Hand-over note after the visit to the warehouse operator

They run their own trucks, pay for their own repairs and can't staff the late shift. They want a driverless stacker forklift that moves pallets between floor positions and racking. A person walking behind must be able to take over. Plan on 200 a year.

- **Load:** 1,000 kg, centred 600 mm from the fork heels, lifted 3 m in 25 s or less. About ten full lifts an hour.
- **Pallets:** 800 x 1,200 mm, taken from the 800 mm end. Some have closed bottoms. Floor positions leave 200 mm free on each side.
- **Forks:** mountings to ISO 2328 class 2A, because they stock spares.
- **Room:** 2.3 m long, 1.3 m wide, and 3.1 m high at the doors with the forks down. The roof allows 4.5 m with the forks up. It must turn within a 1.7 m radius.
- **Mass:** 1,300 kg at most without load, for the upper floor.
- **Travel:** 1.3 m/s in the main aisles.
- **Energy:** 24 V and an 8-hour shift, topped up in pauses. Their charging posts touch two contacts on the truck's right side, 92 mm apart and 288 mm above the floor, at up to 90 A.
- **Site:** dry, indoor, level concrete. People use the same aisles, so ISO 3691-4 applies. Nothing may be laid in the floor for guidance, and pallets often stand stacked to head height.
- **Service:** their fitters change wheels and battery on site with a jack and hand tools, and leave the lifting gear in place.

Our works and regular suppliers cover moulding, casting, forging, machining, extrusion, sheet metal, welding, tube work, rubber, coating and electronics, so the choice of means is open.

**Design reasoning**

## What the load does to the truck

I measure x from 20 mm behind the body's upright rear panel towards the fork tips. The fork heels stand at x = 775, so the payload acts at 1,375. The mast rails are centred on 433. The payload's moment on the mast is 9.81 kN x 0.942 m = 9.2 kN m, and this sizes the rollers and pins.

## Where the support goes

| Choice | Options | Result |
|---|---|---|
| Balance | Counterweight | With the heels 0.2 m ahead of the front axle and the truck's centre 0.6 m behind it, 1,000 x 0.8 / 0.6 = 1,333 kg only just balances. That is over the mass limit. |
| | Legs under the forks | They can't enter closed-bottom pallets. |
| | **Legs beside the pallet** | Chosen: 870 mm between them leaves 35 mm a side. |
| Mast | One fixed stage | The upper carriage rollers, at 705 mm, would need rails over 3.7 m high. |
| | **Two stages of 1,500 mm** | Chosen: the hood is at 2,492 mm. |
| Lift | One central plunger, 50 mm | It stands in the driver's view and in the way of the cables. |
| | **Two plungers, 35 mm, behind the rails** | Chosen: nearly the same area, open middle. |

Each leg is a 100 x 70 x 8 box in S355. The payload puts 9.81 x 1,450 / 1,255 = 11.3 kN on the two bogie pins. At the cross beam that bends a leg with 5.67 kN x 0.67 m, or 81 MPa with its rounded corners. The cheeks that hold each bogie see 5.67 kN x 193 mm / 19,600 mm³ = 56 MPa at their roots, so those welds are bevelled and go right through. With the truck's own weight a leg carries about (20.6 - 4 - 1.6) / 2 = 7.5 kN, which raises these stresses to 107 and 74 MPa, against a yield of 355 MPa.

Each leg has two 115 mm rollers on rocking links, which share the load on uneven joints. If the whole 2,100 kg stood on the four rollers, each would carry 5.2 kN. They are rated for 600 kg, or 5.9 kN.

## Lifting 3 m

The plungers push the inner mast up 1,500 mm. Two leaf chains double that at the carriage. I estimate 182 kg for the carriage with its forks and 185 kg for the inner mast with its plungers:

- **Pressure:** 2 x (9.81 + 1.79) + 1.81 = 25.0 kN over 1,924 mm² is 13.0 MPa before friction. The relief valve opens at 15 MPa.
- **Speed:** 8.3 l/min lifts the mast at about 70 mm/s and the forks at 140 mm/s, so 3 m takes 21 s.
- **Chains:** each carries 5.8 kN against a breaking load of 66.7 kN.
- **Carriage rollers:** 9.2 / 0.49 / 2 = 9.4 kN each, against 60 kN static.
- **Buckling:** a plunger with 1,975 mm free and pinned ends buckles at 39 kN. The relief valve limits it to 14.4 kN. A 150 mm stop tube keeps piston and gland bush apart at full lift, so the plunger stays guided.

Four 25 mm pins hold the mast to two stays on the chassis. With 457 mm between upper and lower pins, each takes about 10 kN, or 22 MPa in shear. The mast leans on the pins first; bolts and shims then fix it sideways. Burst valves at the cylinders guard against a failed hose.

## Forks that fit their spares

The forks are bought forgings in 42CrMo4, 80 x 35 mm, with class 2A hooks. The shank sees 4.9 kN x 0.617 m / 16,300 mm³ = 185 MPa, and at most 215 MPa, before notch effects, where it is drilled for the tip sensor's lead. With their tips the forks are 1,150 mm long and reach 1,150 - (1,200 - 145) = 95 mm under the pallet's far cross board, 20 mm of it with the forged blade. At 990 mm they would end 65 mm short of that board, and a load off centre could tip off. Five notches for each fork, 45 mm apart, set 370 to 730 mm over the forks. The inner three suit the 800 mm pallet end.

## One driven wheel

A 230 mm polyurethane wheel drives and steers under the body. Rolling resistance at 2 % is 412 N, or 47 N m at the wheel. Motor and 23.1:1 gearbox give 104 N m rated and 1.5 m/s.

Turning the wheel on the spot at its rated load needs about 0.7 x 9.81 kN x 17.5 mm = 120 N m. The steering motor, its 50:1 gearbox and the 88:20 gears give 220 N m. The traction motor stands still above the slewing ring, so its cables don't twist.

The payload takes 1.5 kN off the drive wheel. The two side casters are therefore sprung at 0.8 kN each, and I estimate that about 4 kN stays on the drive wheel, which is to be weighed.

## Finding its way and stopping

Low sensors would look into stacked pallets, so the navigation lidar sits on an arch, its top at 2,810 mm. Safety scanners under the side pods, a downward camera and a contact edge watch for people. A safety controller cuts drive, steering and pump.

A linked tiller would swing whenever the truck steers itself. This one steers by wire, through an angle sensor, and a friction ring holds it where it is left.

## Power and moving cables

The 24 V, 180 Ah battery holds 4.3 kWh, or 540 W averaged over 8 hours. Ten lifts an hour, each 21 s at 170 A, take about 240 W. The electronics draw up to 7 A, or 170 W. That leaves 130 W, too little for steady travel, so the shift depends on topping up: an hour at 90 A adds 2.2 kWh. Charging studs sit in the right pod.

The carriage cable runs over a pulley beside a chain sheave to a sprung tensioner. The lidar, camera and carriage cables lie in ducts behind the right rail. The pump hose passes through the front wall in wide bends.

## Pieces and processes at 200 a year

| Pieces | Material | Process and what it asks |
|---|---|---|
| Chassis plates, stays, mast plates | S355, some S235 | Laser or flame cut, welded; flat outlines |
| Rails, legs | S355 channel and box | Sawn, drilled in jigs |
| Deck, doors, ducts, leg covers | DC01 | Laser cut, folded where needed |
| Pins, axles, chain anchors | 42CrMo4 | Turned |
| Sheaves, glands | C45 | Turned |
| Control panel and tray | Aluminium 6061-T6 | Laser cut, drilled |
| Blue cover, cowl | ABS | Vacuum formed; draft, no undercuts |
| Tiller head shells | PA6-GF30 | Injection moulded for their bosses; 3 mm walls, 1.5° draft |
| Slides, cable pulley, charging plate | Acetal | Sawn or turned |
| Tip buffers | Rubber | Die cut |

Motors, gearbox, power unit, casters, bearings, battery, controllers and sensors are bought.

## Building and repairing it

The chassis is welded and coated first. Bogies, casters, tiller base, drive and power unit follow. The mast is built up separately with its carriage and forks, lowered in and pinned. Then come electrics, covers, backrest, arch and pods.

For service, the battery is unplugged at the right door, unscrewed and drawn out on acetal strips through the left one. A keeper stops it tipping. Its 60 kg are too much to hold by hand, so a lift table on wheels comes with each truck: for 100 kg or more, with a top of at least 800 x 500 mm, a strap for the battery, and set to 393 mm, level with the strips. A bogie comes free once its axle screws, their washers and its pin are out. The drive wheel has five screws and leaves downwards, so the truck must be jacked by at least 155 mm.

## Check against the brief

| Target | Verdict |
|---|---|
| 1,000 kg at 600 mm, 3 m | Height met: 3,045 mm. Strength is calculated for the main pieces only; the others and the welds' fatigue must be worked out before release; to be tested with a proof load |
| Lift in 25 s | Met: 21 s |
| Pallets and floor gaps | Met: 35 mm a side inside the legs, 1,070 mm over them, where 1,200 mm is free; the forks carry the far cross board too |
| ISO 2328 class 2A | Met: 407 mm over the carriage's bars, 76 mm drop; a plain spare fork lacks the tip sensor |
| Length, width | Met with the tiller upright: 2,235 of 2,300 and 1,170 of 1,300 mm, and the scanner for the tail must make do with the 65 mm left. Length missed with the tiller drawn right down: about 2,660 mm. The buyer is asked whether 2.3 m must hold while someone steers |
| Height down, up | Met: 2,810 of 3,100 and 3,989 of 4,500 mm |
| Turning radius 1.7 m | Met with the tiller upright: about 1,550 mm at most. Drawn down, its handle sweeps about 1,700 mm, with nothing to spare; to be tested, and the tiller shortened if it sweeps more |
| 1,300 kg | Met on an estimate of 1,100 kg; to be weighed |
| 1.3 m/s | Met tail first with the forks low, at 1.5 m/s; missed forks first or with the forks raised, at 0.3 m/s, so routes in the main aisles must run tail first with the forks low |
| 24 V, 8-hour shift | 24 V met; the charging time it needs in pauses must be worked out from their routes, and the shift is to be tested |
| Charging contacts | Met: 92 mm apart, 288 mm high, 90 A |
| ISO 3691-4 | Not met while a patch of floor behind the tail goes unwatched; the rest is to be tested |
| Guidance without floor work | Met in that the lidar needs nothing in the floor; whether the truck finds its way is to be tested on site |
| Take-over on foot | Drawn: with the key at manual, the tiller drives, steers and lowers without the computer; to be tested |
| Wheels and battery on site | Met, with a jack and the battery table that comes with the truck; the mast stays in place |

These weak spots remain, and both are open:

- The tiller hides a patch of floor from the camera, about 200 x 830 mm at most. Someone lying there could be run over, so a safety scanner in the tail must watch it at ankle height. Its place and field have to be worked out, and it may add 65 mm to the length at most.
- The raised inner mast shades part of the lidar's forward view. Whether the rest is enough to find its place at a rack has to be worked out; if not, the lidar must move or get a second one beside it.

The model that follows still has no scanner in its tail. It can't be released until it has one, the strength of the other pieces and the welds' fatigue are worked out, the lidar's view is settled and the buyer has answered the question about length.

design.py (build123d, millimetres) builds the pieces and their assembly, and ends with product, the parts list, where each made piece names the folder of its shop programs. Its other words: bodies: what moves as one, the first standing still; joins: how the copies of a body hold; joints: a tree, each at 0 in the pose drawn; stops: copies that meet at the end of a range; loops: pins that close a linkage; couples: gears, screws, belts and cables; rolls: how it runs on the floor; springs: their two ends; cables: drawn only; order: each copy with the way it comes from, and how far; show: about six seconds of the product at work; along: threaded on before the wire is fixed; carries: the load of its use; yearly: how many are made in a year; spec: the ratings, loads, sizes and flows of such a product; drives: what moves each axis; tools: tool points with their payload; unit: two parts of one bought reducer or screw. Part 1 of 6:

FILE: design.py
"""Autonomous straddle stacker, 1,000 kg to 3 m. x runs from the cowl to the fork tips; -y is the truck's right side."""
import functools
import math

from build123d import *


SIDES = (-1, 1)  # right, left
CUT, KEEP, FAR, DRAFT = Mode.SUBTRACT, Mode.INTERSECT, 3000, 1.5
EDGE_BREAK, HAND_BREAK, BAR_EDGE_R = 0.3, 0.25, 1  # where a hand meets them, cut edges are broken and flat bar has round edges
SHUT_OFF = 3  # the lean of a moulding's notches, where cavity and core shut on each other
EAST, WEST, NORTH, SOUTH, UP, DOWN = (1, 0, 0), (-1, 0, 0), (0, 1, 0), (0, -1, 0), (0, 0, 1), (0, 0, -1)
SUNK_HEAD, NUT_8 = 2.24, (8, 13, 6.8)  # ISO 10642: the head in thread diameters; ISO 4032
PITCH = {3: 0.5, 4: 0.7, 5: 0.8, 6: 1, 8: 1.25, 10: 1.5, 12: 1.75, 16: 2}
CLEAR = {3: 3.4, 4: 4.5, 5: 5.5, 6: 6.6, 8: 9, 10: 11, 12: 13.5, 16: 17.5}


def sin(a):
    return math.sin(math.radians(a))


def cos(a):
    return math.cos(math.radians(a))


def tan(a):
    return math.tan(math.radians(a))


def grid(us, vs):
    return [(u, v) for u in us for v in vs]


def circle(radius, count, start=0, centre=(0, 0)):
    return [(centre[0] + radius * cos(start + 360 * k / count), centre[1] + radius * sin(start + 360 * k / count)) for k in range(count)]


def mirrored(half, about=1):
    """An outline from one half: about=1 mirrors the second coordinate, 0 the first."""
    return half + [tuple(-v if k == about else v for k, v in enumerate(c)) for c in reversed(half)]


# ---------------------------------------------------------------- body
BODY_X0, BODY_X1, BODY_Y, WALL = 20, 294, 460, 6
INSIDE_Y = BODY_Y - WALL
SILL_Z, SIDE_TOP, DECK_Z, DECK_Y, DECK_T = 75, 1024, 1060, 388, 3
SHOULDER_ANGLE = 24
FLOOR_Z, FLOOR_T = 365, 12
FLOOR_TOP = FLOOR_Z + FLOOR_T
TAIL_X, CREASE_Y, FACET_ANGLE, TAIL_R = -224, 244, 11, 55
CORNER_X = TAIL_X + (BODY_Y - CREASE_Y) * tan(FACET_ANGLE)
SKIRT_TOP, SKIRT_TAB = 266, 296
BUMPER_END, BUMPER_SCREW_Z, BUMPER_LIP = 170, 104, 3
BUMPER_TAIL_Y, BUMPER_SIDE_X = (-220, -110, 0, 110, 220), (-50, 0, 120)
DOOR, DOOR_T = (70, 280, 378, 966), 2
DOOR_SCREWS = grid((DOOR[0] + 14, DOOR[1] - 14), (DOOR[2] + 14, DOOR[3] - 14))
GRILLE, GRILLE_D, GRILLE_SLANT = (132, 476), 100, 12
FAN_SIZE, FAN_T, FAN_PITCH = 80, 25, 71.5
FAN_HOLES = [(k * FAN_PITCH / 2, k * FAN_PITCH / 2) for k in SIDES]
RAIL_HOLES_X, DECK_RAIL_Y, TRAY_RAIL_Y, TRAY_Z, TRAY_T = (70, 244), 360, 300, 860, 5
STOP_BUTTON, KEY_SWITCH, ANTENNA = (83, 420), (205, -183), (238, -275)
BATTERY, BATTERY_RAILS_X, BATTERY_SCREW_Y = (98, 252, 300, 393, 800), (120, 230), 330
BATTERY_RAIL, BATTERY_STRIP_T, BATTERY_STRIP_SCREWS, KEEPER = (-15, 15, -380, 380), 4, [(0, -365), (0, 365)], (300, BATTERY[4] + 3)
RIB_Y, RIB_T, TILLER_DECK_Z, TILLER_DECK_X = 110, 8, 770, -150
POWER_HOLE, SIGNAL_HOLE, TILLER_HOLE, VALVE_HOLE = (-378, 785), (-170, 785), (0, 695), (190, 740)
CABLE_WINDOW, GROMMET_D, WALL_HOLE_D, RISER_D, WIRE_RISER_D, POD_PORT_D = (45, 28, 15), 13, 60, 50, 20, 80
MAST_LEADS = {"lidar": (322, 990, 6), "camera": (322, 1000, 6), "carriage": (304, 975, 8), "field": (303, 964, 5), "screen": (349, 966, 6), "lamp": (341, 975, 4)}
MAST_CABLE_Z, HOSE_HOLE, RISER_HOLE, WIRE_RISER = 985, (16, 220), (56, 400), (270, 130)
BULKHEAD_HOLES, FRONT_HOLES = [POWER_HOLE, SIGNAL_HOLE, TILLER_HOLE, VALVE_HOLE], [HOSE_HOLE, (WIRE_RISER[1], 166)]

# ---------------------------------------------------------------- covers
COVER_WALL, COVER_TOP, COVER_LEAN, COVER_DRAFT, NOSE_R = 3.5, 840, 3.5, 3, 30
RECESS_Y, RECESS_DEPTH, RECESS_ANGLE, RECESS_Z = 262, 11, 7, (410, 742)
INSERT = [(72, 178, 6), (96, 178, 6), (58, 378, 12), (118, 404, 6), (124, 456, 6), (24, 428, 12)]
COVER_LUGS = (432, (480, 715))
COWL_X, COWL_BOW, COWL_WALL, COWL_FOOT, DISH_R, DISH_FLOOR, DISH_TOP = -3, 26, 3, 841, 4400, 13, 1035
COWL_SCREWS, COWL_SLEEVE = grid((-422, 422), (876, 994)), COWL_WALL + 0.1

# ---------------------------------------------------------------- side pods
POD_X, POD_Z, POD_Y, POD_T = (122, 284), (138, 335), 570, 5
POD_MID = sum(POD_X) / 2
POD_SCREWS, POD_PORT = grid((145, 261), (165, 308)), (POD_MID, 236)
CHARGER_Z, CHARGER_T = 288, 14
STUD_L, STUD_HOLE, STUD_BUSH_T, STUD_ACCESS = 45, 14.5, 3, 20
CHARGER_SCREWS, CHARGER_STUDS = [(POD_MID + 14, CHARGER_Z + k * 21) for k in SIDES], [(POD_MID + 14 + k * 46, CHARGER_Z) for k in SIDES]
SONAR_Z, SCANNER, SCANNER_FLANGE = 166, (212, 538), 7
SONAR_SCREWS = [(POD_MID + k * 52, SONAR_Z) for k in SIDES]
SCANNER_SCREWS = [(SCANNER[0] + k * 53, SCANNER[1]) for k in SIDES]

# ---------------------------------------------------------------- legs and free wheels
BEAM_X, LEG_Z, LEG_Y, LEG_W, LEG_END = (362, 510), (45, 115), 485, 100, 975  # 870 between the legs: 35 a side to an EN 13698-1 pallet
CHEEK_T, LEG_TIP, LEG_WALL, BEAM_HOLE_X, BEAM_HOLE_D = 12, 1332, 8, 425, 22
WELD_BEVEL, CHEEK_BEVEL = 6, 10  # on the legs and the cheeks' roots; the weld fills them right through and is ground flush
NOSE_BEVEL, NOSE_ANGLE = 10, 20  # leads a pallet in between the legs
BOGIE, ROLLER_D, ROLLER_W, ROLLER_STEP = (1180, 98), 115, 54, 76
ROLLER_Z, CHEEK_Y, CHEEK_TOP, BOGIE_GROOVE = ROLLER_D / 2, (LEG_W - CHEEK_T) / 2, 121, (17, 6.5)
ROLLERS_X = [BOGIE[0] + k * ROLLER_STEP for k in SIDES]
LINK_Y, LINK_T, SLOT_W, AXLE_WASHER = 33, 8, 44, 30
GUSSET_X, GUSSET_Y, LEG_COVER_SCREWS = (BEAM_X[0] + 10, 515, 700), LEG_Y + 6, [(407, 168), (537, 165)]
CASTER, CASTER_D, CASTER_TRAIL, CASTER_TOP, CASTER_PIVOT = (-60, 330), 100, 50, 140, (-12, 32)
CASTER_SWING, CASTER_STOP_R, CASTER_ARM_Y, CASTER_FORK_Y = (-9, 13), 52, (21, 26), (26.3, 32.3)  # the wheel drops 6 and rises 8
CASTER_SPRING, CASTER_SEAT = (36, 26, 65), (12, 90)  # each castor takes 0.8 kN and leaves the drive wheel 4 kN or more
CASTER_HOLES, CASTER_SHIM = grid((-42, 42), (-42, 42)), 2  # shims set the castors' ride height
SHELF_Z = CASTER_TOP + CASTER_SHIM

# ---------------------------------------------------------------- drive and steering
AXIS_X, WHEEL_D, WHEEL_W = -75, 230, 70
AXLE_Z = WHEEL_D / 2
HELICAL_RATIO, BEVEL_RATIO, LAYSHAFT_Y = 4, 5.78, 70
MODULE, RING_TEETH, PINION_TEETH, BACKLASH = 3, 88, 20, 0.15
PINION_Y = -MODULE * (RING_TEETH + PINION_TEETH) / 2
CASE_TOP, RING_GEAR_T, SLEW_T, DRIVE_PLATE_T, MOTOR_SEAT_D = 294, 20, 28, 25, 156
GEARMOTOR_SEAT_D, RING_BORE, SLEW_D, SLEW_SEAT = 40, 110, 240, 5
SLEW_Z, DRIVE_PLATE_Z = CASE_TOP + RING_GEAR_T, FLOOR_Z - DRIVE_PLATE_T
CASE_SCREWS, SLEW_SCREWS, MOTOR_SCREWS = circle(68, 6), circle(108, 8, 22.5), circle(90, 4, 45)
GEARMOTOR_SCREWS, WHEEL_SCREWS, BRAKE_SCREWS, ENCODER_SCREWS = circle(32, 4, 45), circle(38, 5, 90), circle(56, 3), circle(34, 2, 90)
DRIVE_BOLTS = grid((-95, 130), (-140, 140))
MOTOR_TOP, BRAKE_T, ENCODER_T, COLLAR_T = 590, 50, 24, 9
PUMP, PUMP_OUTLET, PRESSURE_PORT = (-70, 305), (-70, 178, 336), (0, -124, 425)
PUMP_SCREWS, PUMP_MOTOR_SCREWS, TANK_SCREWS = grid((-45, 45), (-120, 120)), [(k * 52, k * 52) for k in SIDES], grid((-48, 48), (-80, 80))
PANEL_T, PANEL_Y, PANEL_Z = 6, (-412, -125), (395, 749)
PANEL_SCREWS = grid((-400, -137), (407, 737))

# ---------------------------------------------------------------- mast
RAIL_X, RAIL_DEPTH, RAIL_FLANGE, RAIL_WALL = 358, 150, 55, 12
RAIL_MID, RAIL_FRONT = RAIL_X + RAIL_DEPTH / 2, RAIL_X + RAIL_DEPTH
OUTER_Y, INNER_Y = 330, 272  # the backs of the channels
INNER_TIP = INNER_Y - RAIL_FLANGE
MAST_Z, MAST_TOP, HEAD_Z, HEAD_T, PLATE_T = 130, 2492, 2452, 25, 15
STROKE = 1500
MAST_PIN, MAST_PIN_D, STAY_HOLES = (472, 687), 25, grid((415, 523), (303,))
FOOT_PIN, MAST_BOLTS, MAST_SHIM = (468, 230), grid((400,), (212, 250)), 2  # shims of 1 to 3 fill the gap between rails and stays
MAST_PINS, STAY_Y = [MAST_PIN, FOOT_PIN], OUTER_Y + MAST_SHIM
MAST_PAD, FOOT_PAD_TOP = (104, 92), 272
MAST_PIN_PLAY, MAST_PIN_GROOVE = 0.8, (21, 6.5)  # the play in the rail takes up 0.2 of each weldment either way
KEEPER_SCREW_L, KEEPER_THREAD_END = 16, 28
GUIDE_D, GUIDE_W, STUB_COLLAR = RAIL_DEPTH - 2 * RAIL_WALL - 1, 30, 9  # rollers come in steps of 0.5 and are picked to the rail
STUB_ROOM, SIDE_PLAY = OUTER_Y - RAIL_WALL - INNER_Y, 0.5  # from a stub's seat to the web that guides it sideways
FOOT_ROLLER_Z, CARRIAGE_ROLLERS_Z = 215, (215, 705)
TOP_ROLLER, TOP_ROLLER_D, TOP_ROLLER_W = (458, 2452), 70, 25
END_ROOM, END_SHIM = 2.5, 2  # between race and circlip; cheek and web vary by -1.1 to +2, and shim rings are picked to leave 0.5 or less
FIN_T, FIN_W, FIN_Z, FIN_PLAY = 12, 40, 300, 0.5
STRIP_SHIM, THRUST_SHIM = 1.5, 1  # changed for thinner or thicker ones to set the play
FIN_X = TOP_ROLLER[0] - TOP_ROLLER_D / 2 - FIN_PLAY - FIN_T
PAD_Y, PAD_SCREWS_Z = 303, (2345, 2385)
INNER_TIES_Z = (250, 950, 2060)
HOOD_BAR_X, HOOD_BAR_Z, ANCHOR_BAR_Z = (232, 278), (2423, 2473), (2120, 2155)
TIE_AT, TIE_ANGLE, TIE_T = (265, 1576), 33, 45
LOBE_X = RAIL_FRONT + 8  # lobes of the hood cheeks and tie gussets stand past the rails and take a weld behind
CYLINDER, PLUNGER_D, BARREL_D, BARREL_WALL = (326, 268), 35, 50, 4
BASE_H, PORT_Z, BARREL_TOP, SLEEVE_Z, GLAND_Z = 60, 168, 1945, (1920, 1990), (1957, 2020)
STOP_TUBE_L, PISTON_H, PISTON_PILOT, LEAD_IN, LEAD_IN_ANGLE = 150, 25, (20, 6), 4, 30
PLUNGER_Z, BLEED_Z = GLAND_Z[0] - STROKE - STOP_TUBE_L, 1951
STRAP_Z, STRAP_H, STRAP_T, STRAP_SCREW_Y, STRAP_TAB, CLAMP_SCREW_X = 1788, 55, 3, 310, -90, -70
SPLITTER, SPLITTER_SCREWS, ELBOW_OUT, PIPE_TOP = (50, 90, 60), [(-16, -25), (16, 25)], 20, 300
SHEAVE, CHAIN_R, CHAIN_Y, SHEAVE_W = (372, 2377), 62, 174, 31
CHAIN_H, CHAIN_W, CHAIN_PAIR, CHAIN_PIN_Z = 15, 22.8, 4.9, -8  # ISO 4347 LH1044: height, width over the pins, two plates side by side
CHAIN_X = (SHEAVE[0] - CHAIN_R, SHEAVE[0] + CHAIN_R)
HANGER_Y = CHAIN_Y + SHEAVE_W / 2 + 3
PULLEY_Y = HANGER_Y - 43
ANCHOR_RISE, ANCHOR_L, SPLIT_PIN_Z = 83, 185, -177
CLIP, CLIP_SIZE, CLIP_SCREWS, CLIP_LUG_T = (279, 108), (22, 64, 30), [(-21, 17), (21, 17)], 8
TENSIONER, TENSIONER_H, TENSIONER_TRAVEL = (CHAIN_X[1], PULLEY_Y - 14), 110, (-10, 50)
DUCT_Y, DUCT_W, DUCT_H, DUCT_T = -313, 33, 28, 1.5
DUCTS = {"Lower duct": (1075, 1750, (1240, 1383, 1532)), "Upper duct": (1826, 2070, (1856, 2041))}
ARCH_T, ARCH_TOP, ARCH_KNEE, ARCH_FLAT, ARCH_FOOT = 6, 2699, 2545, 228, 270
ARCH_SCREWS, ARCH_SLOT, ARCH_SLOT_Y = grid((244, 266), (-286, 286)), (70, 16), 105
VISOR_T, VISOR_BEND, VISOR_ANGLE, VISOR_L, LIDAR_X = 4, 165, 34, 230, 225
LIDAR_SCREWS, LIDAR_LEAD, CAMERA_SCREWS = grid((-30, 30), (-35, 35)), (266, 0), [(60, 0), (160, 0)]
CAMERA_DIP, CAMERA_END, CAMERA_H, CAMERA_W = 64, 186, 72, 88  # its field, 58 degrees high, reaches from the cowl to 2.7 m beyond the bumper
SCREEN_X, SCREEN_Z, SCREEN_OUT, SCREEN_H = (266, 504), (1085, 1310), 55, 165
SCREEN_MOUNT, SCREEN_SCREWS_Z = grid((385, 480), (1170, 1275)), (1165, 1265)
LAMP_X, LAMP_Z, LAMP_L, LAMP_BAR_X, LAMP_BAR_Z, LAMP_BAR_T = 440, 1484, 300, 378, (1354, 1510), 8
LAMP_SCREWS = grid((LAMP_BAR_X,), (1365, LAMP_Z))
WIRE, WIRE_SCREWS = (434, -90), [(0, -42), (0, 42)]

# ---------------------------------------------------------------- carriage and forks
CARRIAGE_H, LIP_T, LIP_H, LIP_ANGLE, NOTCH_W = 407, 16, 13, 20, 16  # ISO 2328 class 2
HOOK_SEAT, FORK_DROP, HOOK_GAP = 470, 76, 382  # ISO 2328 class 2A: from the blade's underside to the top hook's seat and to the lower hook; between the hooks
FORK_Y, FORK_W, FORK_T, FORK_Z, FORK_END, TIP_L, BUFFER_T = 325, 80, 35, 10, 1850, 63, 12  # with their tips the forks reach 95 under an EN 13698-1 pallet's far cross board
BAR_X, BAR_T, BAR_Y = 715, 25, 377
BAR_TOP = FORK_Z + HOOK_SEAT  # as high as a standard fork needs it
LIP_RUN = (BAR_T - LIP_T) / tan(LIP_ANGLE)  # each lip's flank runs out on the back of its bar
LOWER_BAR_Z, UPPER_BAR_Z = (BAR_TOP - CARRIAGE_H, BAR_TOP - CARRIAGE_H + 90), (BAR_TOP - 120, BAR_TOP)
FACE_X, BAR_MID = BAR_X + BAR_T, BAR_X + BAR_T / 2
ROLLER_PLATE_Y, CARRIAGE_TOP, WING_X, ANCHOR_PLATE_Z = INNER_Y - RAIL_WALL - STUB_ROOM - PLATE_T, 772, 590, (400, 425)
FORK_TOP, HOOK_T, HOOK_PLAY, LATCH_X, FORK_RELIEF = BAR_TOP + 24, 36, 0.5, FACE_X - 13, (FORK_END - 71, FORK_END - 35)
HOOK_JAW, HEEL_X, BLADE_Z = LIP_T + HOOK_PLAY, FACE_X + FORK_T, FORK_Z + FORK_T / 2
FORK_WAY = [(FACE_X + FORK_T / 2, 250), (FACE_X + FORK_T / 2, BLADE_Z), (FORK_END - 45, BLADE_Z)]
GROOVE_W, GROOVE_DEPTH, GROOVE_SEAL_T, FORK_DRILL_D = 6, 12, 4, 13
NOTCH_STEP, NOTCH_COUNT = 45, 5  # 370 to 730 over the forks; the inner three notches suit an EN 13698-1 pallet, the outer two stillages and long goods
LATCH_D, LATCH_PIN_D, LATCH_L, LATCH_LIFT = 20, NOTCH_W - 1, 23, 12  # M20 x 1.5
FORK_TRAVEL = (NOTCH_COUNT - 1) * NOTCH_STEP
TIP_SCREWS = [(k * 26, BLADE_Z) for k in SIDES]
REST_X, REST_W, REST_T, REST_Z, REST_RAIL_Z, REST_STEP = 712, 62, 8, (236, 915), 628, 110
REST_SCREWS_Z, HEEL_SCREWS_Z, HEEL_SWITCH_X, HEEL_TOP = (270, 412), (180, 215), 748, REST_Z[0] - 3
PADDLE_R, PADDLE_L, PADDLE_SWING = 7, 166, 14
PADDLE_PIVOT = (HEEL_X - PADDLE_R, 222)

# ---------------------------------------------------------------- tiller
TURRET_Z, TURRET_T, TURRET_D, EAR_Y, EAR_T = 841, 20, 156, 41, 20
TURRET_TOP = TURRET_Z + TURRET_T
HOUSING_Z, BEARINGS_Z, SPINDLE_Z = (736, 812), (740, 793), 808
STOP_ARM_Z, STOP_ARM_W, STOP_REACH, STOP_POST = (814, 826), 24, 84, 20
SWING_BUFFER_D, SWING_BUFFER_H, SWING_BUFFER_Z, HOUSING_NECK = 20, 10, 818, 70
FRICTION_D, FRICTION_T, FRICTION_SPRING = 88, 8, (85, HOUSING_NECK + 0.6, 14)  # 400 N on the ring hold the swing with 4 N m, 8 N at the grips
FRICTION_Z = STOP_ARM_Z[0] - FRICTION_T
HOUSING_SCREWS, SENSOR_SCREWS, CAP_SCREWS = circle(52, 4, 45), circle(33, 2, 90), [(-12, k * 56) for k in SIDES]
PIVOT, TILT, SWING = (-228, 890), 85, 70  # full swing steers the wheel 90 degrees
LOBE_R, DRIVING_TILT, LOBE_SHORT = 26, (10, 75), 6  # outside these angles the brake is on; the switch sees the lobe 6 degrees early
BRAKE_SWITCH, BRAKE_SWITCH_HOLES = (PIVOT[0] + LOBE_R + 1, -24), [(26, 0), (37, 0)]
CORD_GRIP_X, CORD_GRIP_HOLES, CORD_GRIP_H, LEADS_Y, LEADS_Z = -146, [(0, -11), (0, 11)], 28, (2, -3.5), 882
BELLY_LEAD = (AXIS_X - 3.2, -2.2, 876)
SPRING_FOOT, SPRING_HEAD = (-250, 862), (-245, 1104)
ARM_X, ARM, ARM_Z, FOOT_PLATE_T = -250, (40, 60, 3), (935, 1250), 8
PIN_PLAY = 1.5  # between the circlips, over the width of a welded and coated fork
SPLIT_X, THROTTLE_Z, GRIP_D, GRIP_END, HEAD_WALL = -278, 1321, 30, 73, 3
HEAD_ROWS = [(1140, -285, -220, 36.5), (1200, -297, -214, 37), (1280, -306, -210, 37), (1330, -308, -214, 36), (1378, -306, -224, 34)]
HEAD_TOP, BROW_ANGLE = 1374, 33  # the halves part flat, and the roof peaks on their seam
BROW_SEAM, BELLY_STROKE, BELLY_HOLE = (-307, 1302), 4, 16
GRIP_PATH = [(GRIP_END - 5, THROTTLE_Z), (200, THROTTLE_Z - 4), (172, 1228), (130, 1180), (20, 1170)]
GRIP_WEB, GRIP_WEB_T = [(15, 1170), (127, 1181), (168, 1221.5), (142, 1224, 8), (15, 1282)], 26
HEAD_EDGE_R, GRIP_BLEND_R, GRIP_ROOT_Y = 1.5 * HEAD_WALL, 2, 22
BUTTON_POD, BUTTON_X, LIFT_BUTTONS = [(15, 1200), (92, 1212, 8), (92, 1244, 8), (68, 1284, 8), (15, 1286)], -238, grid((-62, 62), (1240,))
HORN_X, HORN_BUTTON, HORN_PAD_D = -207, (0, 1312), 32  # between the thumbs
GRIP_SCREWS, BROW_SCREWS = grid((-129, 129), (1205,)), grid((-18, 18), (1341,))
HANDLE_SCREWS, MOUNT_SCREWS, MOUNT_T = grid((-110, 110), (1320,)), grid((-14, 14), (1172, 1275)), 6

# ---------------------------------------------------------------- electrical units
BOARD, BOARD_AT, BOARD_LIFT = (130, 90), (155, 115), 10
BOARD_HOLES = grid((-60, 60), (-40, 40))
BOARD_PLUGS = {"supply": (-44, -36), "can": (-44, 36), "lamp right": (-14, 36), "lamp left": (14, 36), "valve": (42, 36), "fan": (42, -36), "horn": (18, -36), "sonar right": (-22, -36), "sonar left": (-2, -36)}


def on_tray(x, y):
    return Pos(x, y, TRAY_Z + TRAY_T)


def on_panel(y, z):
    return Location(Plane((BODY_X0 - PANEL_T, y, z), x_dir=UP, z_dir=WEST))


SAFETY_SOCKETS = [("computer", "stop right", "scan right", "edge", "battery", "key", "field"), ("drive", "steering enable", "pump enable", "can", "steer", "coil", "height"),
                  ("tiller", "tiller head", "tiller angle", "belly", "speed", "pressure", "valve in"), ("valve out", "power", "board", "stop left", "scan left")]
# name: place, size, screw, sockets
UNITS = {
    "Traction controller": (on_panel(-335, 522), (170, 130, 70), 5, {"u": (15, 45), "v": (38, 45), "w": (61, 45), "plus": (61, -45), "minus": (25, -45), "return": (25, -15), "feed": (-25, -40), "feed minus": (-25, -15),
                                                                     "can in": (-65, 32), "can": (-65, 10), "safety": (-65, -30), "encoder": (-15, 45), "brake": (-40, 45), "key": (-65, -52), "link": (-45, 20)}),
    "Steering controller": (on_panel(-212, 510), (140, 90, 40), 5, {"feed": (-13, -28), "minus": (-33, -28), "can": (-53, -28), "motor": (25, -28), "encoder": (52, -28), "link": (-53, -10), "link out": (-33, -10), "enable": (6, -28)}),
    "Main fuse": (on_panel(-372, 680), (80, 34, 34), 5, {"in": (26, 0), "out": (-26, 0), "tap": (0, 0)}),
    "Steering fuse": (on_panel(-226, 610) * Rot(0, 0, 90), (50, 24, 30), 5, {"in": (-14, 0), "out": (14, 0)}),
    "Line contactor": (on_panel(-300, 680), (70, 56, 60), 5, {"in": (-22, 14), "out": (-22, -14), "pump": (22, -14), "coil": (22, 14)}),
    "Pump controller": (on_panel(-200, 680), (80, 90, 45), 5, {"in": (22, -28), "minus": (0, -28), "out": (22, 28), "return": (4, 28), "can": (-22, -28), "can out": (-22, -8), "link": (-22, 12), "enable": (-22, 32)}),
    "Charge fuse": (Pos(205, -415, FLOOR_TOP), (80, 34, 34), 5, {"in": (26, 0), "out": (-26, 0)}),
    "Computer": (on_tray(155, -195), (160, 170, 60), 4, {"power": (-62, -66), "safety": (-62, 66), "screen": (62, -66), "lidar": (62, -40), "camera": (62, -14), "carriage": (62, 12), "router": (62, 66), "imu": (20, 66)}),
    "Safety controller": (on_tray(155, -25), (150, 100, 70), 4, {name: (20 * k - 60, 24 * row - 36) for row, names in enumerate(SAFETY_SOCKETS) for k, name in enumerate(names)}),
    "Converter": (on_tray(115, 245), (90, 80, 40), 4, {"in": (-30, -25), "minus": (30, 25), "computer": (-30, 25), "safety": (0, -25), "board": (30, -25)}),
    "Router": (on_tray(222, 245), (50, 80, 30), 4, {"computer": (0, -25), "antenna": (0, 25)}),
    "Inertial sensor": (on_tray(90, 45), (36, 28, 20), 4, {"out": (0, 0)}),
    "Junction box": (Location(Plane((CHAIN_X[1], 40, ANCHOR_PLATE_Z[1]), x_dir=NORTH, z_dir=UP)), (110, 50, 45), 4, {"in": (42, 0), "camera": (-42, 0), "heel right": (-21, -12), "heel left": (21, -12), "tip right": (-21, 12), "tip left": (21, 12)}),
}
SOCKET_H, FOOT_T = 8, 3


def unit_holes(name):
    place, size = UNITS[name][:2]
    return [tuple((place * Pos(k * (size[0] / 2 + 7), 0, 0)).position) for k in SIDES]


# ================================================================ features
def plane_of(axis, at=0):
    """Sketch planes: "x" shows (y, z), "y" shows (x, z), "z" shows (x, y)."""
    return {"x": Plane.YZ.offset(at), "y": Plane.XZ.offset(-at), "z": Plane.XY.offset(at)}[axis]


WAYS = {"x": EAST, "y": NORTH, "z": UP}


def outline(plane, corners, inset=0):
    """A sketch through corners (u, v), or (u, v, radius) where rounded."""
    with BuildSketch(plane) as sketch:
        with BuildLine():
            Polyline(*[c[:2] for c in corners], close=True)
        make_face()
        for c in corners:
            if len(c) > 2:
                fillet(sketch.vertices().sort_by_distance((c[0], c[1], 0))[0], c[2])
        if inset:
            offset(amount=-inset, kind=Kind.INTERSECTION)
    return sketch.sketch


def oblong(u0, u1, v0, v1, radius=0):
    return [(u, v, radius) if radius else (u, v) for u, v in ((u0, v0), (u1, v0), (u1, v1), (u0, v1))]


def prism(axis, corners, start, end, mode=Mode.ADD):
    extrude(outline(plane_of(axis, start), corners), end - start, dir=WAYS[axis], mode=mode)


def drafted(axis, corners, start, end, inset=0, mode=Mode.ADD):
    """A moulded prism, which narrows from start to end."""
    extrude(outline(plane_of(axis, start), corners, inset), abs(end - start), dir=Vector(WAYS[axis]) * math.copysign(1, end - start), taper=DRAFT, mode=mode)


def boss(point, way, d, length, mode=Mode.ADD, draft=0.7):
    """A moulded post or bore, which widens from point along way."""
    with Locations(facing(point, way)):
        Cone(d / 2, d / 2 + length * tan(draft), length, align=(Align.CENTER, Align.CENTER, Align.MIN), mode=mode)


def creases(solid, inside=False):
    """The sharp edges of a solid: its outside corners, or its inside ones."""
    beside = {}
    for face in solid.faces():
        for edge in face.edges():
            beside.setdefault(edge, []).append(face)
    normals = {edge: [face.normal_at(edge @ 0.5) for face in faces] for edge, faces in beside.items() if len(faces) == 2}
    return [edge for edge, (a, b) in normals.items() if a.get_angle(b) > 10 and (a.cross(b).dot(edge % 0.5) < 0) == inside]


def clear_of(edges, axis, *levels):
    """The edges that lie at none of these levels."""
    return [edge for edge in edges if all(abs((edge @ 0.5).dot(Vector(WAYS[axis])) - level) > 0.01 for level in levels)]


def block(x0, x1, y0, y1, z0, z1, mode=Mode.ADD, radius=0):
    prism("z", oblong(x0, x1, y0, y1, radius), z0, z1, mode)


def rods(axis, spots, d, start, end, mode=Mode.ADD):
    with BuildSketch(plane_of(axis, start)) as sketch:
        with Locations(*spots):
            Circle(d / 2)
    extrude(sketch.sketch, end - start, dir=WAYS[axis], mode=mode)


def rod(d, start, end, mode=Mode.ADD):
    rods("z", [(0, 0)], d, start, end, mode)


def holes(axis, spots, d, start=-FAR, end=FAR):
    rods(axis, spots, d, start, end, CUT)


def hexagon(across, start, end, mode=Mode.ADD):
    prism("z", circle(across / 2 / cos(30), 6), start, end, mode)


def turned(profile, mode=Mode.ADD):
    """Revolves (diameter, z) corners about z."""
    revolve(outline(Plane.XZ, [(c[0] / 2, *c[1:]) for c in profile]), Axis.Z, mode=mode)


def facing(point, way):
    return Location(Plane(point, x_dir=NORTH if way[0] else EAST, z_dir=way))


def blind(point, way, d, depth, pitch=None):
    """A tapped hole in the face that looks along way: thread, spare core hole and drill point."""
    pitch = pitch or PITCH[d]
    core, floor = round(d - pitch + 0.001, 1), depth + 3 * pitch
    corners = [(0, 1), (d / 2, 1), (d / 2, -depth), (core / 2, -depth), (core / 2, -floor), (0, -floor - core / 2 / tan(59))]
    revolve(outline(Plane(facing(point, way) * Plane.XZ.location), corners), Axis(point, way), mode=CUT)


def drilled(d, depth):
    """The corners (diameter, depth) of a plain blind hole; depth is that of the drill's point."""
    return [(d, depth - d / 2 / tan(59)), (0, depth)]


def bent(path, t, radius):
    """The section of a folded sheet: one face follows path, the metal lies to its left. A third number is that bend's inner radius."""
    points = [Vector(p[0], p[1]) for p in path]
    ways = [(b - a).normalized() for a, b in zip(points, points[1:])]
    near, far = [], []
    for k, p in enumerate(points):
        a, b = ways[max(k - 1, 0)], ways[min(k, len(ways) - 1)]
        q = p + Vector(-a.Y - b.Y, a.X + b.X) * (t / (1 + a.dot(b)))
        r, turn = (path[k][2] if len(path[k]) > 2 else radius), a.cross(b).Z
        near.append((p.X, p.Y, r + t * (turn > 0))[:3 if abs(turn) > 1e-6 else 2])
        far.append((q.X, q.Y, r + t * (turn < 0))[:3 if abs(turn) > 1e-6 else 2])
    return near + far[::-1]


def faceted(facets, inset=0):
    """The convex solid behind facets (point, outward normal), each moved in by inset."""
    with BuildPart() as p:
        Box(FAR, FAR, FAR)
        for point, normal in facets:
            split(bisect_by=Plane(point, z_dir=normal).offset(-inset), keep=Keep.BOTTOM)
    return p.part


def both_sides(facets):
    return facets + [((p[0], -p[1], p[2]), (n[0], -n[1], n[2])) for p, n in facets if n[1]]


def teeth(count):
    """A spur gear's sketch, 20 degrees, with a tooth on +x."""
    pitch = MODULE * count / 2
    base, tip, root = pitch * cos(20), pitch + MODULE, pitch - 1.25 * MODULE
    involute = lambda r: math.degrees(math.sqrt((r / base) ** 2 - 1) - math.acos(base / r))
    half = lambda r: math.degrees((math.pi * MODULE / 2 - BACKLASH) / 2 / pitch) + involute(pitch) - involute(max(r, base))
    low = max(base, root + 1.5)
    flank = [(low + (tip - low) * k / 2, half(low + (tip - low) * k / 2)) for k in range(3)]
    fillet_arc = [flank[0]] + [(root + up, half(low) + math.degrees(aside / root)) for up, aside in ((0.5, 0.42), (0, 1.25))]
    edges = []
    for k in range(count):
        at = lambda r, a: Vector(r * cos(360 * k / count + a), r * sin(360 * k / count + a))
        edges += [Edge.make_three_point_arc(*[at(r, s * a) for r, a in arc]) for s in SIDES for arc in (flank, fillet_arc)]
        edges += [Edge.make_line(at(tip, -half(tip)), at(tip, half(tip))), Edge.make_line(at(*fillet_arc[2]), at(root, 360 / count - fillet_arc[2][1]))]
    return Face(Wire(edges))


def ring(outer, inner, length, start=0):
    with BuildPart() as p:
        rod(outer, start, start + length)
        rod(inner, start, start + length, CUT)
    return p.part


def dressed(blank):
    """A cut piece that is too large for the tumbler and can't be held flat for a chamfer mill: its edges are broken by hand, with a flap disc, before it is coated."""
    with BuildPart() as p:
        add(blank)
        chamfer([edge for edge in creases(p.part) if not edge.is_closed], HAND_BREAK)
    return p.part


def plate(axis, corners, t, bores=()):
    """A cut plate about its own middle plane, with bores (spots, diameter)."""
    with BuildPart() as p:
        prism(axis, corners, -t / 2, t / 2)
        for spots, d in bores:
            holes(axis, spots, d)
    return p.part


# ================================================================ chassis
def wall_outline(foot):
    under = DECK_Z - DECK_T - 1
    return mirrored([(INSIDE_Y, foot), (INSIDE_Y, under - 1 - (INSIDE_Y - DECK_Y) * tan(SHOULDER_ANGLE)), (DECK_Y - 3, under)], 0)


def make_cross_beam():
    with BuildPart() as p:
        out = LEG_Y + LEG_W / 2
        prism("z", mirrored([(BEAM_X[1], -out, 2), (BEAM_X[0], -out, 25), (BEAM_X[0], -352, 15), (BODY_X1, -352, 2), (BODY_X1, -200, 2), (400, -200, 30)]), *LEG_Z)
        holes("z", [(CYLINDER[0], s * CYLINDER[1]) for s in SIDES], BEAM_HOLE_D)
        for s in SIDES:
            blind((BEAM_HOLE_X, s * out, sum(LEG_Z) / 2), (0, s, 0), 8, 16)
    return p.part


LEG_H = LEG_Z[1] - LEG_Z[0]
LEG_SECTION = oblong(-LEG_W / 2, LEG_W / 2, -LEG_H / 2, LEG_H / 2, 1.5 * LEG_WALL)


def make_leg():
    with BuildPart() as p:
        half = LEG_H / 2
        prism("x", LEG_SECTION, 0, LEG_END - BEAM_X[1])
        chamfer(p.faces().filter_by(Plane.YZ).edges(), WELD_BEVEL)
        prism("x", oblong(LEG_WALL - LEG_W / 2, LEG_W / 2 - LEG_WALL, LEG_WALL - half, half - LEG_WALL, 0.5 * LEG_WALL), 0, LEG_END - BEAM_X[1], CUT)
        holes("y", [(103, 0)], 9)  # vent for the welds
    return p.part


def make_leg_end():
    return plate("x", oblong(-LEG_W / 2, LEG_W / 2, *LEG_Z, 3), CHEEK_T)


def leg_cheek_as_cut():
    with BuildPart() as p:
        root, reach = LEG_END + CHEEK_T, ROLLER_STEP + SLOT_W / 2 + 6
        prism("y", [(root, LEG_Z[0]), (root + 38, LEG_Z[0], 30), (BOGIE[0] - 90, 12, 30), (BOGIE[0] + 90, 12, 30), (LEG_TIP, 54), (LEG_TIP, 106), (LEG_TIP - 22, CHEEK_TOP, 15),
                    (BOGIE[0] - 55, CHEEK_TOP), (root, LEG_Z[1])], -CHEEK_T / 2, CHEEK_T / 2)
        prism("y", oblong(BOGIE[0] - reach, BOGIE[0] + reach, ROLLER_Z - SLOT_W / 2, ROLLER_Z + SLOT_W / 2, 20), -FAR, FAR, CUT)
    return p.part


def make_leg_cheek():
    with BuildPart() as p:
        root = LEG_END + CHEEK_T
        add(leg_cheek_as_cut())
        prism("z", [(root, -CHEEK_T / 2), (root + CHEEK_BEVEL, -CHEEK_T / 2), (root, CHEEK_BEVEL - CHEEK_T / 2)], 0, FAR, CUT)
        prism("z", [(LEG_TIP - NOSE_BEVEL / tan(NOSE_ANGLE), -CHEEK_T / 2), (LEG_TIP, -CHEEK_T / 2), (LEG_TIP, NOSE_BEVEL - CHEEK_T / 2)], 0, FAR, CUT)
        holes("y", [BOGIE], 20)
        holes("z", [(BOGIE[0], 0)], 6, BOGIE[1], FAR)  # for the pin's set screw
    return p.part


def make_left_leg_cheek():
    with BuildPart() as p:
        mirror(make_leg_cheek(), Plane.XZ)
    return p.part


def make_leg_nose():
    return plate("x", oblong(CHEEK_T - LEG_W / 2, LEG_W / 2 - CHEEK_T, 56, 104), CHEEK_T)


def make_leg_gusset():
    back, knee, toe = GUSSET_X
    return plate("y", [(back, LEG_Z[1]), (toe, LEG_Z[1]), (toe, 130), (knee, 194), (back, 194)], 20, [(LEG_COVER_SCREWS, 6)])


def leg_cover_as_cut():
    with BuildPart() as p:
        knee, toe = GUSSET_X[1] + 2, GUSSET_X[2] + 10
        prism("x", bent([(0, 202), (0, 134), (18, 116)], 2, 2), BEAM_X[0], toe)
        prism("y", [(knee, 202), (toe, 141), (toe, 203), (knee, 203)], -FAR, FAR, CUT)
        holes("y", LEG_COVER_SCREWS, CLEAR[6])
    return p.part


def make_left_leg_cover():
    return dressed(leg_cover_as_cut())


def make_right_leg_cover():
    with BuildPart() as p:
        mirror(make_left_leg_cover(), Plane.XZ)
    return p.part


def front_wall_as_cut():
    with BuildPart() as p:
        prism("x", wall_outline(SILL_Z), -WALL, 0)
        for s in SIDES:
            a, b, r = CABLE_WINDOW
            prism("x", oblong(s * OUTER_Y - a, s * OUTER_Y + a, MAST_CABLE_Z - b, MAST_CABLE_Z + b, r), -FAR, FAR, CUT)
        holes("x", FRONT_HOLES, WALL_HOLE_D)
    return p.part


def make_front_wall():
    return dressed(front_wall_as_cut())


def make_bulkhead():
    with BuildPart() as p:
        prism("x", wall_outline(FLOOR_TOP), 0, WALL)
        holes("x", BULKHEAD_HOLES, WALL_HOLE_D)
        holes("x", COWL_SCREWS, CLEAR[8])
        holes("x", PANEL_SCREWS, 6)
        holes("x", grid((-COVER_LUGS[0], COVER_LUGS[0]), COVER_LUGS[1]), CLEAR[5])
    return p.part


def make_side_plate():
    with BuildPart() as p:
        prism("y", oblong(BODY_X0, BODY_X1, SILL_Z, SIDE_TOP), -WALL / 2, WALL / 2)
        prism("y", [(95, 390, 3), (255, 390, 3), (255, 938, 6), (95, 938, 6), (95, 545), (79, 530), (79, 422), (95, 408)], -FAR, FAR, CUT)
        holes("y", DOOR_SCREWS + [(BUMPER_SIDE_X[2], BUMPER_SCREW_Z)], 6)
        holes("y", POD_SCREWS, CLEAR[8])
        holes("y", [POD_PORT], POD_PORT_D)
    return p.part


def make_floor_plate():
    with BuildPart() as p:
        prism("z", mirrored([(BODY_X1 - WALL, -INSIDE_Y), (BODY_X0, -INSIDE_Y), (BODY_X0, -444), (-168, -444, 45), (-205, -236)]), 0, FLOOR_T)
        holes("z", [(AXIS_X, 0)], 210)
        holes("z", [(AXIS_X, PINION_Y)], 92)
        block(PUMP[0] - 71, PUMP[0] + 71, PUMP[1] - 103, PUMP[1] + 103, -1, FAR, CUT, 20)
        holes("z", [PUMP_OUTLET[:2]], PORT_SPOT + 4)
        holes("z", [(RISER_HOLE[0], s * RISER_HOLE[1]) for s in SIDES], RISER_D)
        holes("z", [WIRE_RISER], WIRE_RISER_D)
        holes("z", [(AXIS_X + x, y) for x, y in DRIVE_BOLTS], CLEAR[12])
        holes("z", [(PUMP[0] + x, PUMP[1] + y) for x, y in PUMP_SCREWS], 8)
        holes("z", [h[:2] for h in unit_holes("Charge fuse")], 5)
    return p.part


def make_bay_rib():
    with BuildPart() as p:
        prism("y", oblong(TILLER_DECK_X, BODY_X0, FLOOR_TOP, TILLER_DECK_Z), -RIB_T / 2, RIB_T / 2)
        prism("y", oblong(TILLER_DECK_X + 28, BODY_X0 - 30, FLOOR_TOP + 50, TILLER_DECK_Z - 35, 25), -FAR, FAR, CUT)
    return p.part


def make_tiller_deck():
    return plate("z", [(TILLER_DECK_X - AXIS_X, -125, 10), (BODY_X0 - AXIS_X, -125), (BODY_X0 - AXIS_X, 125), (TILLER_DECK_X - AXIS_X, 125, 10)], FLOOR_T, [([(0, 0)], 80.5), (HOUSING_SCREWS, 8)])


def make_box_rail():
    return plate("z", oblong(BODY_X0 + WALL, BODY_X1 - WALL, -15, 15), 8, [(grid(RAIL_HOLES_X, (0,)), 6)])


BATTERY_RAIL_T, BATTERY_FEET = BATTERY[3] - BATTERY_STRIP_T - FLOOR_TOP, grid((0,), (-BATTERY_SCREW_Y, BATTERY_SCREW_Y))


def make_battery_rail():
    return plate("z", oblong(*BATTERY_RAIL), BATTERY_RAIL_T, [(BATTERY_FEET, 8), (BATTERY_STRIP_SCREWS, 5)])


def make_battery_strip():
    """The battery slides on it"""
    with BuildPart() as p:
        block(*BATTERY_RAIL, -BATTERY_STRIP_T, 0)
        holes("z", BATTERY_FEET, CLEAR[8])
        holes("z", BATTERY_STRIP_SCREWS, CLEAR[5])
        with Locations(*BATTERY_STRIP_SCREWS):
            Cone(0, 5 * SUNK_HEAD / 2, 5 * SUNK_HEAD / 2, align=(Align.CENTER, Align.CENTER, Align.MAX), mode=CUT)
    return p.part


def make_battery_keeper():
    """Lies across the battery's top, so that it can't tip while it is drawn out"""
    with BuildPart() as p:
        block(BODY_X0 + WALL, BODY_X1 - WALL, -15, 15, 0, 10)
    return p.part


def make_caster_web():
    return plate("x", oblong(-100, 100, SHELF_Z, FLOOR_Z), 8, [([(0, 262)], 110)])


def make_floor_web():
    """Carries a mast stay's moment on under the floor plate; a key reaches the pod's screws through it"""
    back, front = BODY_X0 + 8, BODY_X1 - WALL
    return plate("y", [(back, FLOOR_Z), (back, SHELF_Z), (front - 60, SILL_Z), (front, SILL_Z), (front, FLOOR_Z)], 8, [(POD_SCREWS, 28)])


def make_caster_shelf():
    reach = INSIDE_Y - CASTER[1]
    return plate("z", [(-68, -68, 10), (BODY_X0 - CASTER[0], -68), (BODY_X0 - CASTER[0], reach), (-68, reach)], FLOOR_T, [(CASTER_HOLES, 10)])


def make_caster_shim():
    return plate("z", oblong(-54, 54, -54, 54, 10), CASTER_SHIM, [(CASTER_HOLES, CLEAR[10])])


def tail_path(front):
    return mirrored([(front, BODY_Y), (CORNER_X, BODY_Y, TAIL_R - WALL), (TAIL_X, CREASE_Y, 10)])


def skirt_as_cut():
    with BuildPart() as p:
        prism("z", bent(tail_path(BODY_X0), WALL, 10), SILL_Z, SKIRT_TAB)
        for s in SIDES:
            along = Vector(sin(FACET_ANGLE), s * cos(FACET_ANGLE), 0)
            facet = Plane((TAIL_X, s * CREASE_Y, 0), x_dir=along, z_dir=along.cross(Vector(UP)))
            extrude(outline(facet, [(4, SKIRT_TAB), (34, SKIRT_TOP), (70, SKIRT_TOP), (70, SKIRT_TAB + 1), (4, SKIRT_TAB + 1)]), 20, both=True, mode=CUT)
            block(-FAR, FAR, s * 295, s * FAR, SKIRT_TOP, FAR, CUT)
        holes("x", grid(BUMPER_TAIL_Y, (BUMPER_SCREW_Z,)), 6)
        holes("y", grid(BUMPER_SIDE_X[:2], (BUMPER_SCREW_Z,)), 6)
    return p.part


def make_skirt():
    return dressed(skirt_as_cut())

def make_bumper():
    with BuildPart() as p:
        with BuildLine(Plane.XY.offset(SILL_Z)) as path:
            FilletPolyline(*[c[:2] for c in tail_path(BUMPER_END)], radius=[TAIL_R, 16, 16, TAIL_R])
        sweep(outline(Plane((BUMPER_END, BODY_Y, SILL_Z), x_dir=NORTH, z_dir=EAST), [(0, 0), (35, 0, 7), (35, 17, 8), (BUMPER_LIP, 22), (BUMPER_LIP, 37), (0, 37)]), path.line)
        holes("x", grid(BUMPER_TAIL_Y, (BUMPER_SCREW_Z,)), CLEAR[6])
        holes("y", grid(BUMPER_SIDE_X, (BUMPER_SCREW_Z,)), CLEAR[6])
    return p.part


def make_mast_stay():
    corners = [(BODY_X1, LEG_Z[1]), (655, LEG_Z[1]), (655, 335, 4), (553, 335, 4), (544, 630), (530, 640), (530, 738, 4), (BODY_X1, 738)]
    return plate("y", corners, PLATE_T, [(MAST_PINS, MAST_PIN_D), (MAST_BOLTS, CLEAR[12]), (STAY_HOLES, CLEAR[5])])


def pin_pad(corners, pin, bores=()):
    """Doubles a stay round a mast pin, whose set screw comes down from its top edge"""
    with BuildPart() as p:
        add(plate("y", corners, PLATE_T, [([pin], MAST_PIN_D), *bores]))
        x, z = pin
        step = KEEPER_THREAD_END + (CLEAR[6] - 6) / 2 / tan(59)
        hole = [(0, 0), (6, 0), (6, KEEPER_THREAD_END), (CLEAR[6], step), (CLEAR[6], MAST_PAD[1]), (0, MAST_PAD[1])]
        revolve(outline(Plane.XZ, [(x + d / 2, z + up) for d, up in hole]), Axis((x, 0, z), UP), mode=CUT)
    return p.part


def make_mast_pad():
    (x, z), (w, h) = MAST_PIN, MAST_PAD
    return pin_pad(oblong(x - w / 2, x + w / 2, z - h / 2, z + h / 2, 3), MAST_PIN)


def make_foot_pad():
    return pin_pad([(375, 128), (640, 128), (530, FOOT_PAD_TOP, 6), (375, FOOT_PAD_TOP, 6)], FOOT_PIN, [(MAST_BOLTS, CLEAR[12])])


def make_mast_shim():
    return plate("y", oblong(380, 500, 190, 730, 4), MAST_SHIM, [(MAST_PINS, MAST_PIN_D + 1), (MAST_BOLTS, CLEAR[12])])


def make_mast_pin():
    """Slides by hand through pad and stay, which are reamed as one; its nose has play in the rail's web. The mast is let lean on the four noses,
    which carry its moment, and then bolted. A set screw stands in the groove, and a lever gets under the head's bevel."""
    with BuildPart() as p:
        d, nose, (floor, width) = MAST_PIN_D - 0.04, MAST_PIN_D - MAST_PIN_PLAY, MAST_PIN_GROOVE
        near, far, seat = (PLATE_T - width) / 2, (PLATE_T + width) / 2, 2 * PLATE_T - 1
        grip = 2 * PLATE_T + MAST_SHIM + RAIL_WALL + 1
        turned([(0, 3), (31, 3), (32, 2.5), (32, 1.5), (29, 0), (d, 0), (d, -near), (floor, -near), (floor, -far), (d, -far), (d, -seat),
                (nose, -seat - 1), (nose, 1.5 - grip), (nose - 3, -grip), (0, -grip)])
    return p.part


# ================================================================ covers
def shoulder(side, x=0, y=DECK_Y):
    """A place on the deck's sloping shoulder, with z along its normal."""
    return Location(Plane((x, side * y, DECK_Z - (y - DECK_Y) * tan(SHOULDER_ANGLE)), x_dir=EAST, z_dir=(0, side * sin(SHOULDER_ANGLE), cos(SHOULDER_ANGLE))))


def deck_as_cut():
    with BuildPart() as p:
        prism("x", bent(mirrored([(BODY_Y, DECK_Z - (BODY_Y - DECK_Y) * tan(SHOULDER_ANGLE)), (DECK_Y, DECK_Z)], 0), DECK_T, 4), BODY_X0, BODY_X1)
        holes("z", grid(RAIL_HOLES_X, (-DECK_RAIL_Y, DECK_RAIL_Y)), CLEAR[6])
        holes("z", [KEY_SWITCH], 22.3)
        holes("z", [ANTENNA], 16.3)
        with Locations(*[shoulder(s, *STOP_BUTTON) for s in SIDES]):
            Cylinder(22.3 / 2, 20, mode=CUT)  # IEC 60947-5-1, 22 mm
    return p.part


def make_deck():
    return dressed(deck_as_cut())


def make_door():
    with BuildPart() as p:
        prism("y", oblong(*DOOR, 4), -DOOR_T / 2, DOOR_T / 2)
        holes("y", DOOR_SCREWS, CLEAR[6])
        with BuildSketch(Plane.XZ) as slots:
            for step in (-37.5, -12.5, 12.5, 37.5):
                with Locations(Pos(*GRILLE) * Rot(0, 0, GRILLE_SLANT) * Pos(step, 0)):
                    SlotOverall(2 * math.sqrt((GRILLE_D / 2) ** 2 - step ** 2), 11, rotation=90)
        extrude(slots.sketch, DOOR_T, both=True, mode=CUT)
    return p.part


def recess_floor(side):
    """The floor of the shallow bay in which an insert lies: u runs outward, v up."""
    across = Vector(sin(RECESS_ANGLE), side * cos(RECESS_ANGLE), 0)
    origin = (TAIL_X + (RECESS_Y - CREASE_Y) * tan(FACET_ANGLE) + RECESS_DEPTH, side * RECESS_Y, SKIRT_TOP)
    return Plane(origin, x_dir=across, z_dir=across.cross(Vector(tan(COVER_LEAN), 0, 1)))


@functools.cache
def cover_body(wall):
    """The tail's skin, or with a wall the room under it."""
    lean, draft = tan(COVER_LEAN), tan(COVER_DRAFT)
    top, front = ((BODY_X0, 0, COVER_TOP), (-draft, 0, 1)), ((BODY_X0 + 140, 0, 0), EAST)
    tail = both_sides([top, front, ((0, 0, SKIRT_TOP - 90), (-draft, 0, -1)), ((TAIL_X, 0, SKIRT_TOP), (-1, 0, lean)),
                       ((TAIL_X, CREASE_Y, SKIRT_TOP), (-1, tan(FACET_ANGLE), lean)), ((BODY_X0, BODY_Y, 0), (-draft, 1, 0)),
                       ((-192, 0, 778), (-sin(26), 0, cos(26))), ((-160, 400, 772), (-sin(36), 0.12, cos(36)))])
    nose = both_sides([((BODY_X0, 0, COVER_TOP - 0.3), top[1]), ((-10, 0, 0), EAST), ((-252, 0, 800), (-1, 0, draft)), ((-253, 0, 752), (-cos(24), 0, -sin(24))),
                       ((-200, 0, 668), (-cos(50), 0, -sin(50))), ((-250, 104, 800), (-sin(34), cos(34), 0)), ((-240, 106, 745), (-0.62, 0.72, -0.32))])
    with BuildPart() as p:
        add(offset(faceted(tail, TAIL_R), TAIL_R - wall, mode=Mode.PRIVATE))
        add(offset(faceted(nose, NOSE_R), NOSE_R - wall, mode=Mode.PRIVATE))
        for s in SIDES:
            floor = recess_floor(s)
            inward = floor.z_dir * (1 if floor.z_dir.X > 0 else -1)
            ramps = [((0, 460), (-1, -0.2)), ((60, RECESS_Z[1] - SKIRT_TOP - 8), (-0.25, 1)), ((60, RECESS_Z[0] - SKIRT_TOP + 8), (0, -1))]
            slopes = [(floor.from_local_coords(at), inward * cos(30) + (floor.x_dir * way[0] + floor.y_dir * way[1]).normalized() * sin(30)) for at, way in ramps]
            add(faceted([(floor.origin, inward), *slopes], -wall), mode=CUT)
    return p.part


COVER_NOTCH = mirrored([(CREASE_Y + 59, SKIRT_TOP - 20), (CREASE_Y + 7, SKIRT_TAB + 2, 6)], 0)
COVER_SLOT_PLAN = mirrored([(BODY_X0 + 15, 22), (AXIS_X - 22, 22, 20)])


def make_blue_cover():
    with BuildPart() as p:
        add(cover_body(0))
        add(cover_body(COVER_WALL), mode=CUT)
        block(-FAR, BODY_X0 - 1, -FAR, FAR, SKIRT_TOP + 2, FAR, KEEP)
        prism("x", COVER_NOTCH, -FAR, 0, CUT)
        prism("z", COVER_SLOT_PLAN, COVER_TOP - 20, FAR, CUT)
    return p.part


def make_cover_insert():
    return plate("z", INSERT, 2)


def make_cover_lug():
    """Bonded inside the cover's flank; a thumb screw comes through the bulkhead into its brass insert."""
    with BuildPart() as p:
        flank = BODY_Y - COVER_WALL / cos(COVER_DRAFT) - COVER_LUGS[0]
        prism("z", [(0, -9), (0, flank), (-45, flank - 45 * tan(COVER_DRAFT)), (-45, flank - 7), (-22, -9)], -10, 10)
        holes("x", [(0, 0)], 6)
    return p.part
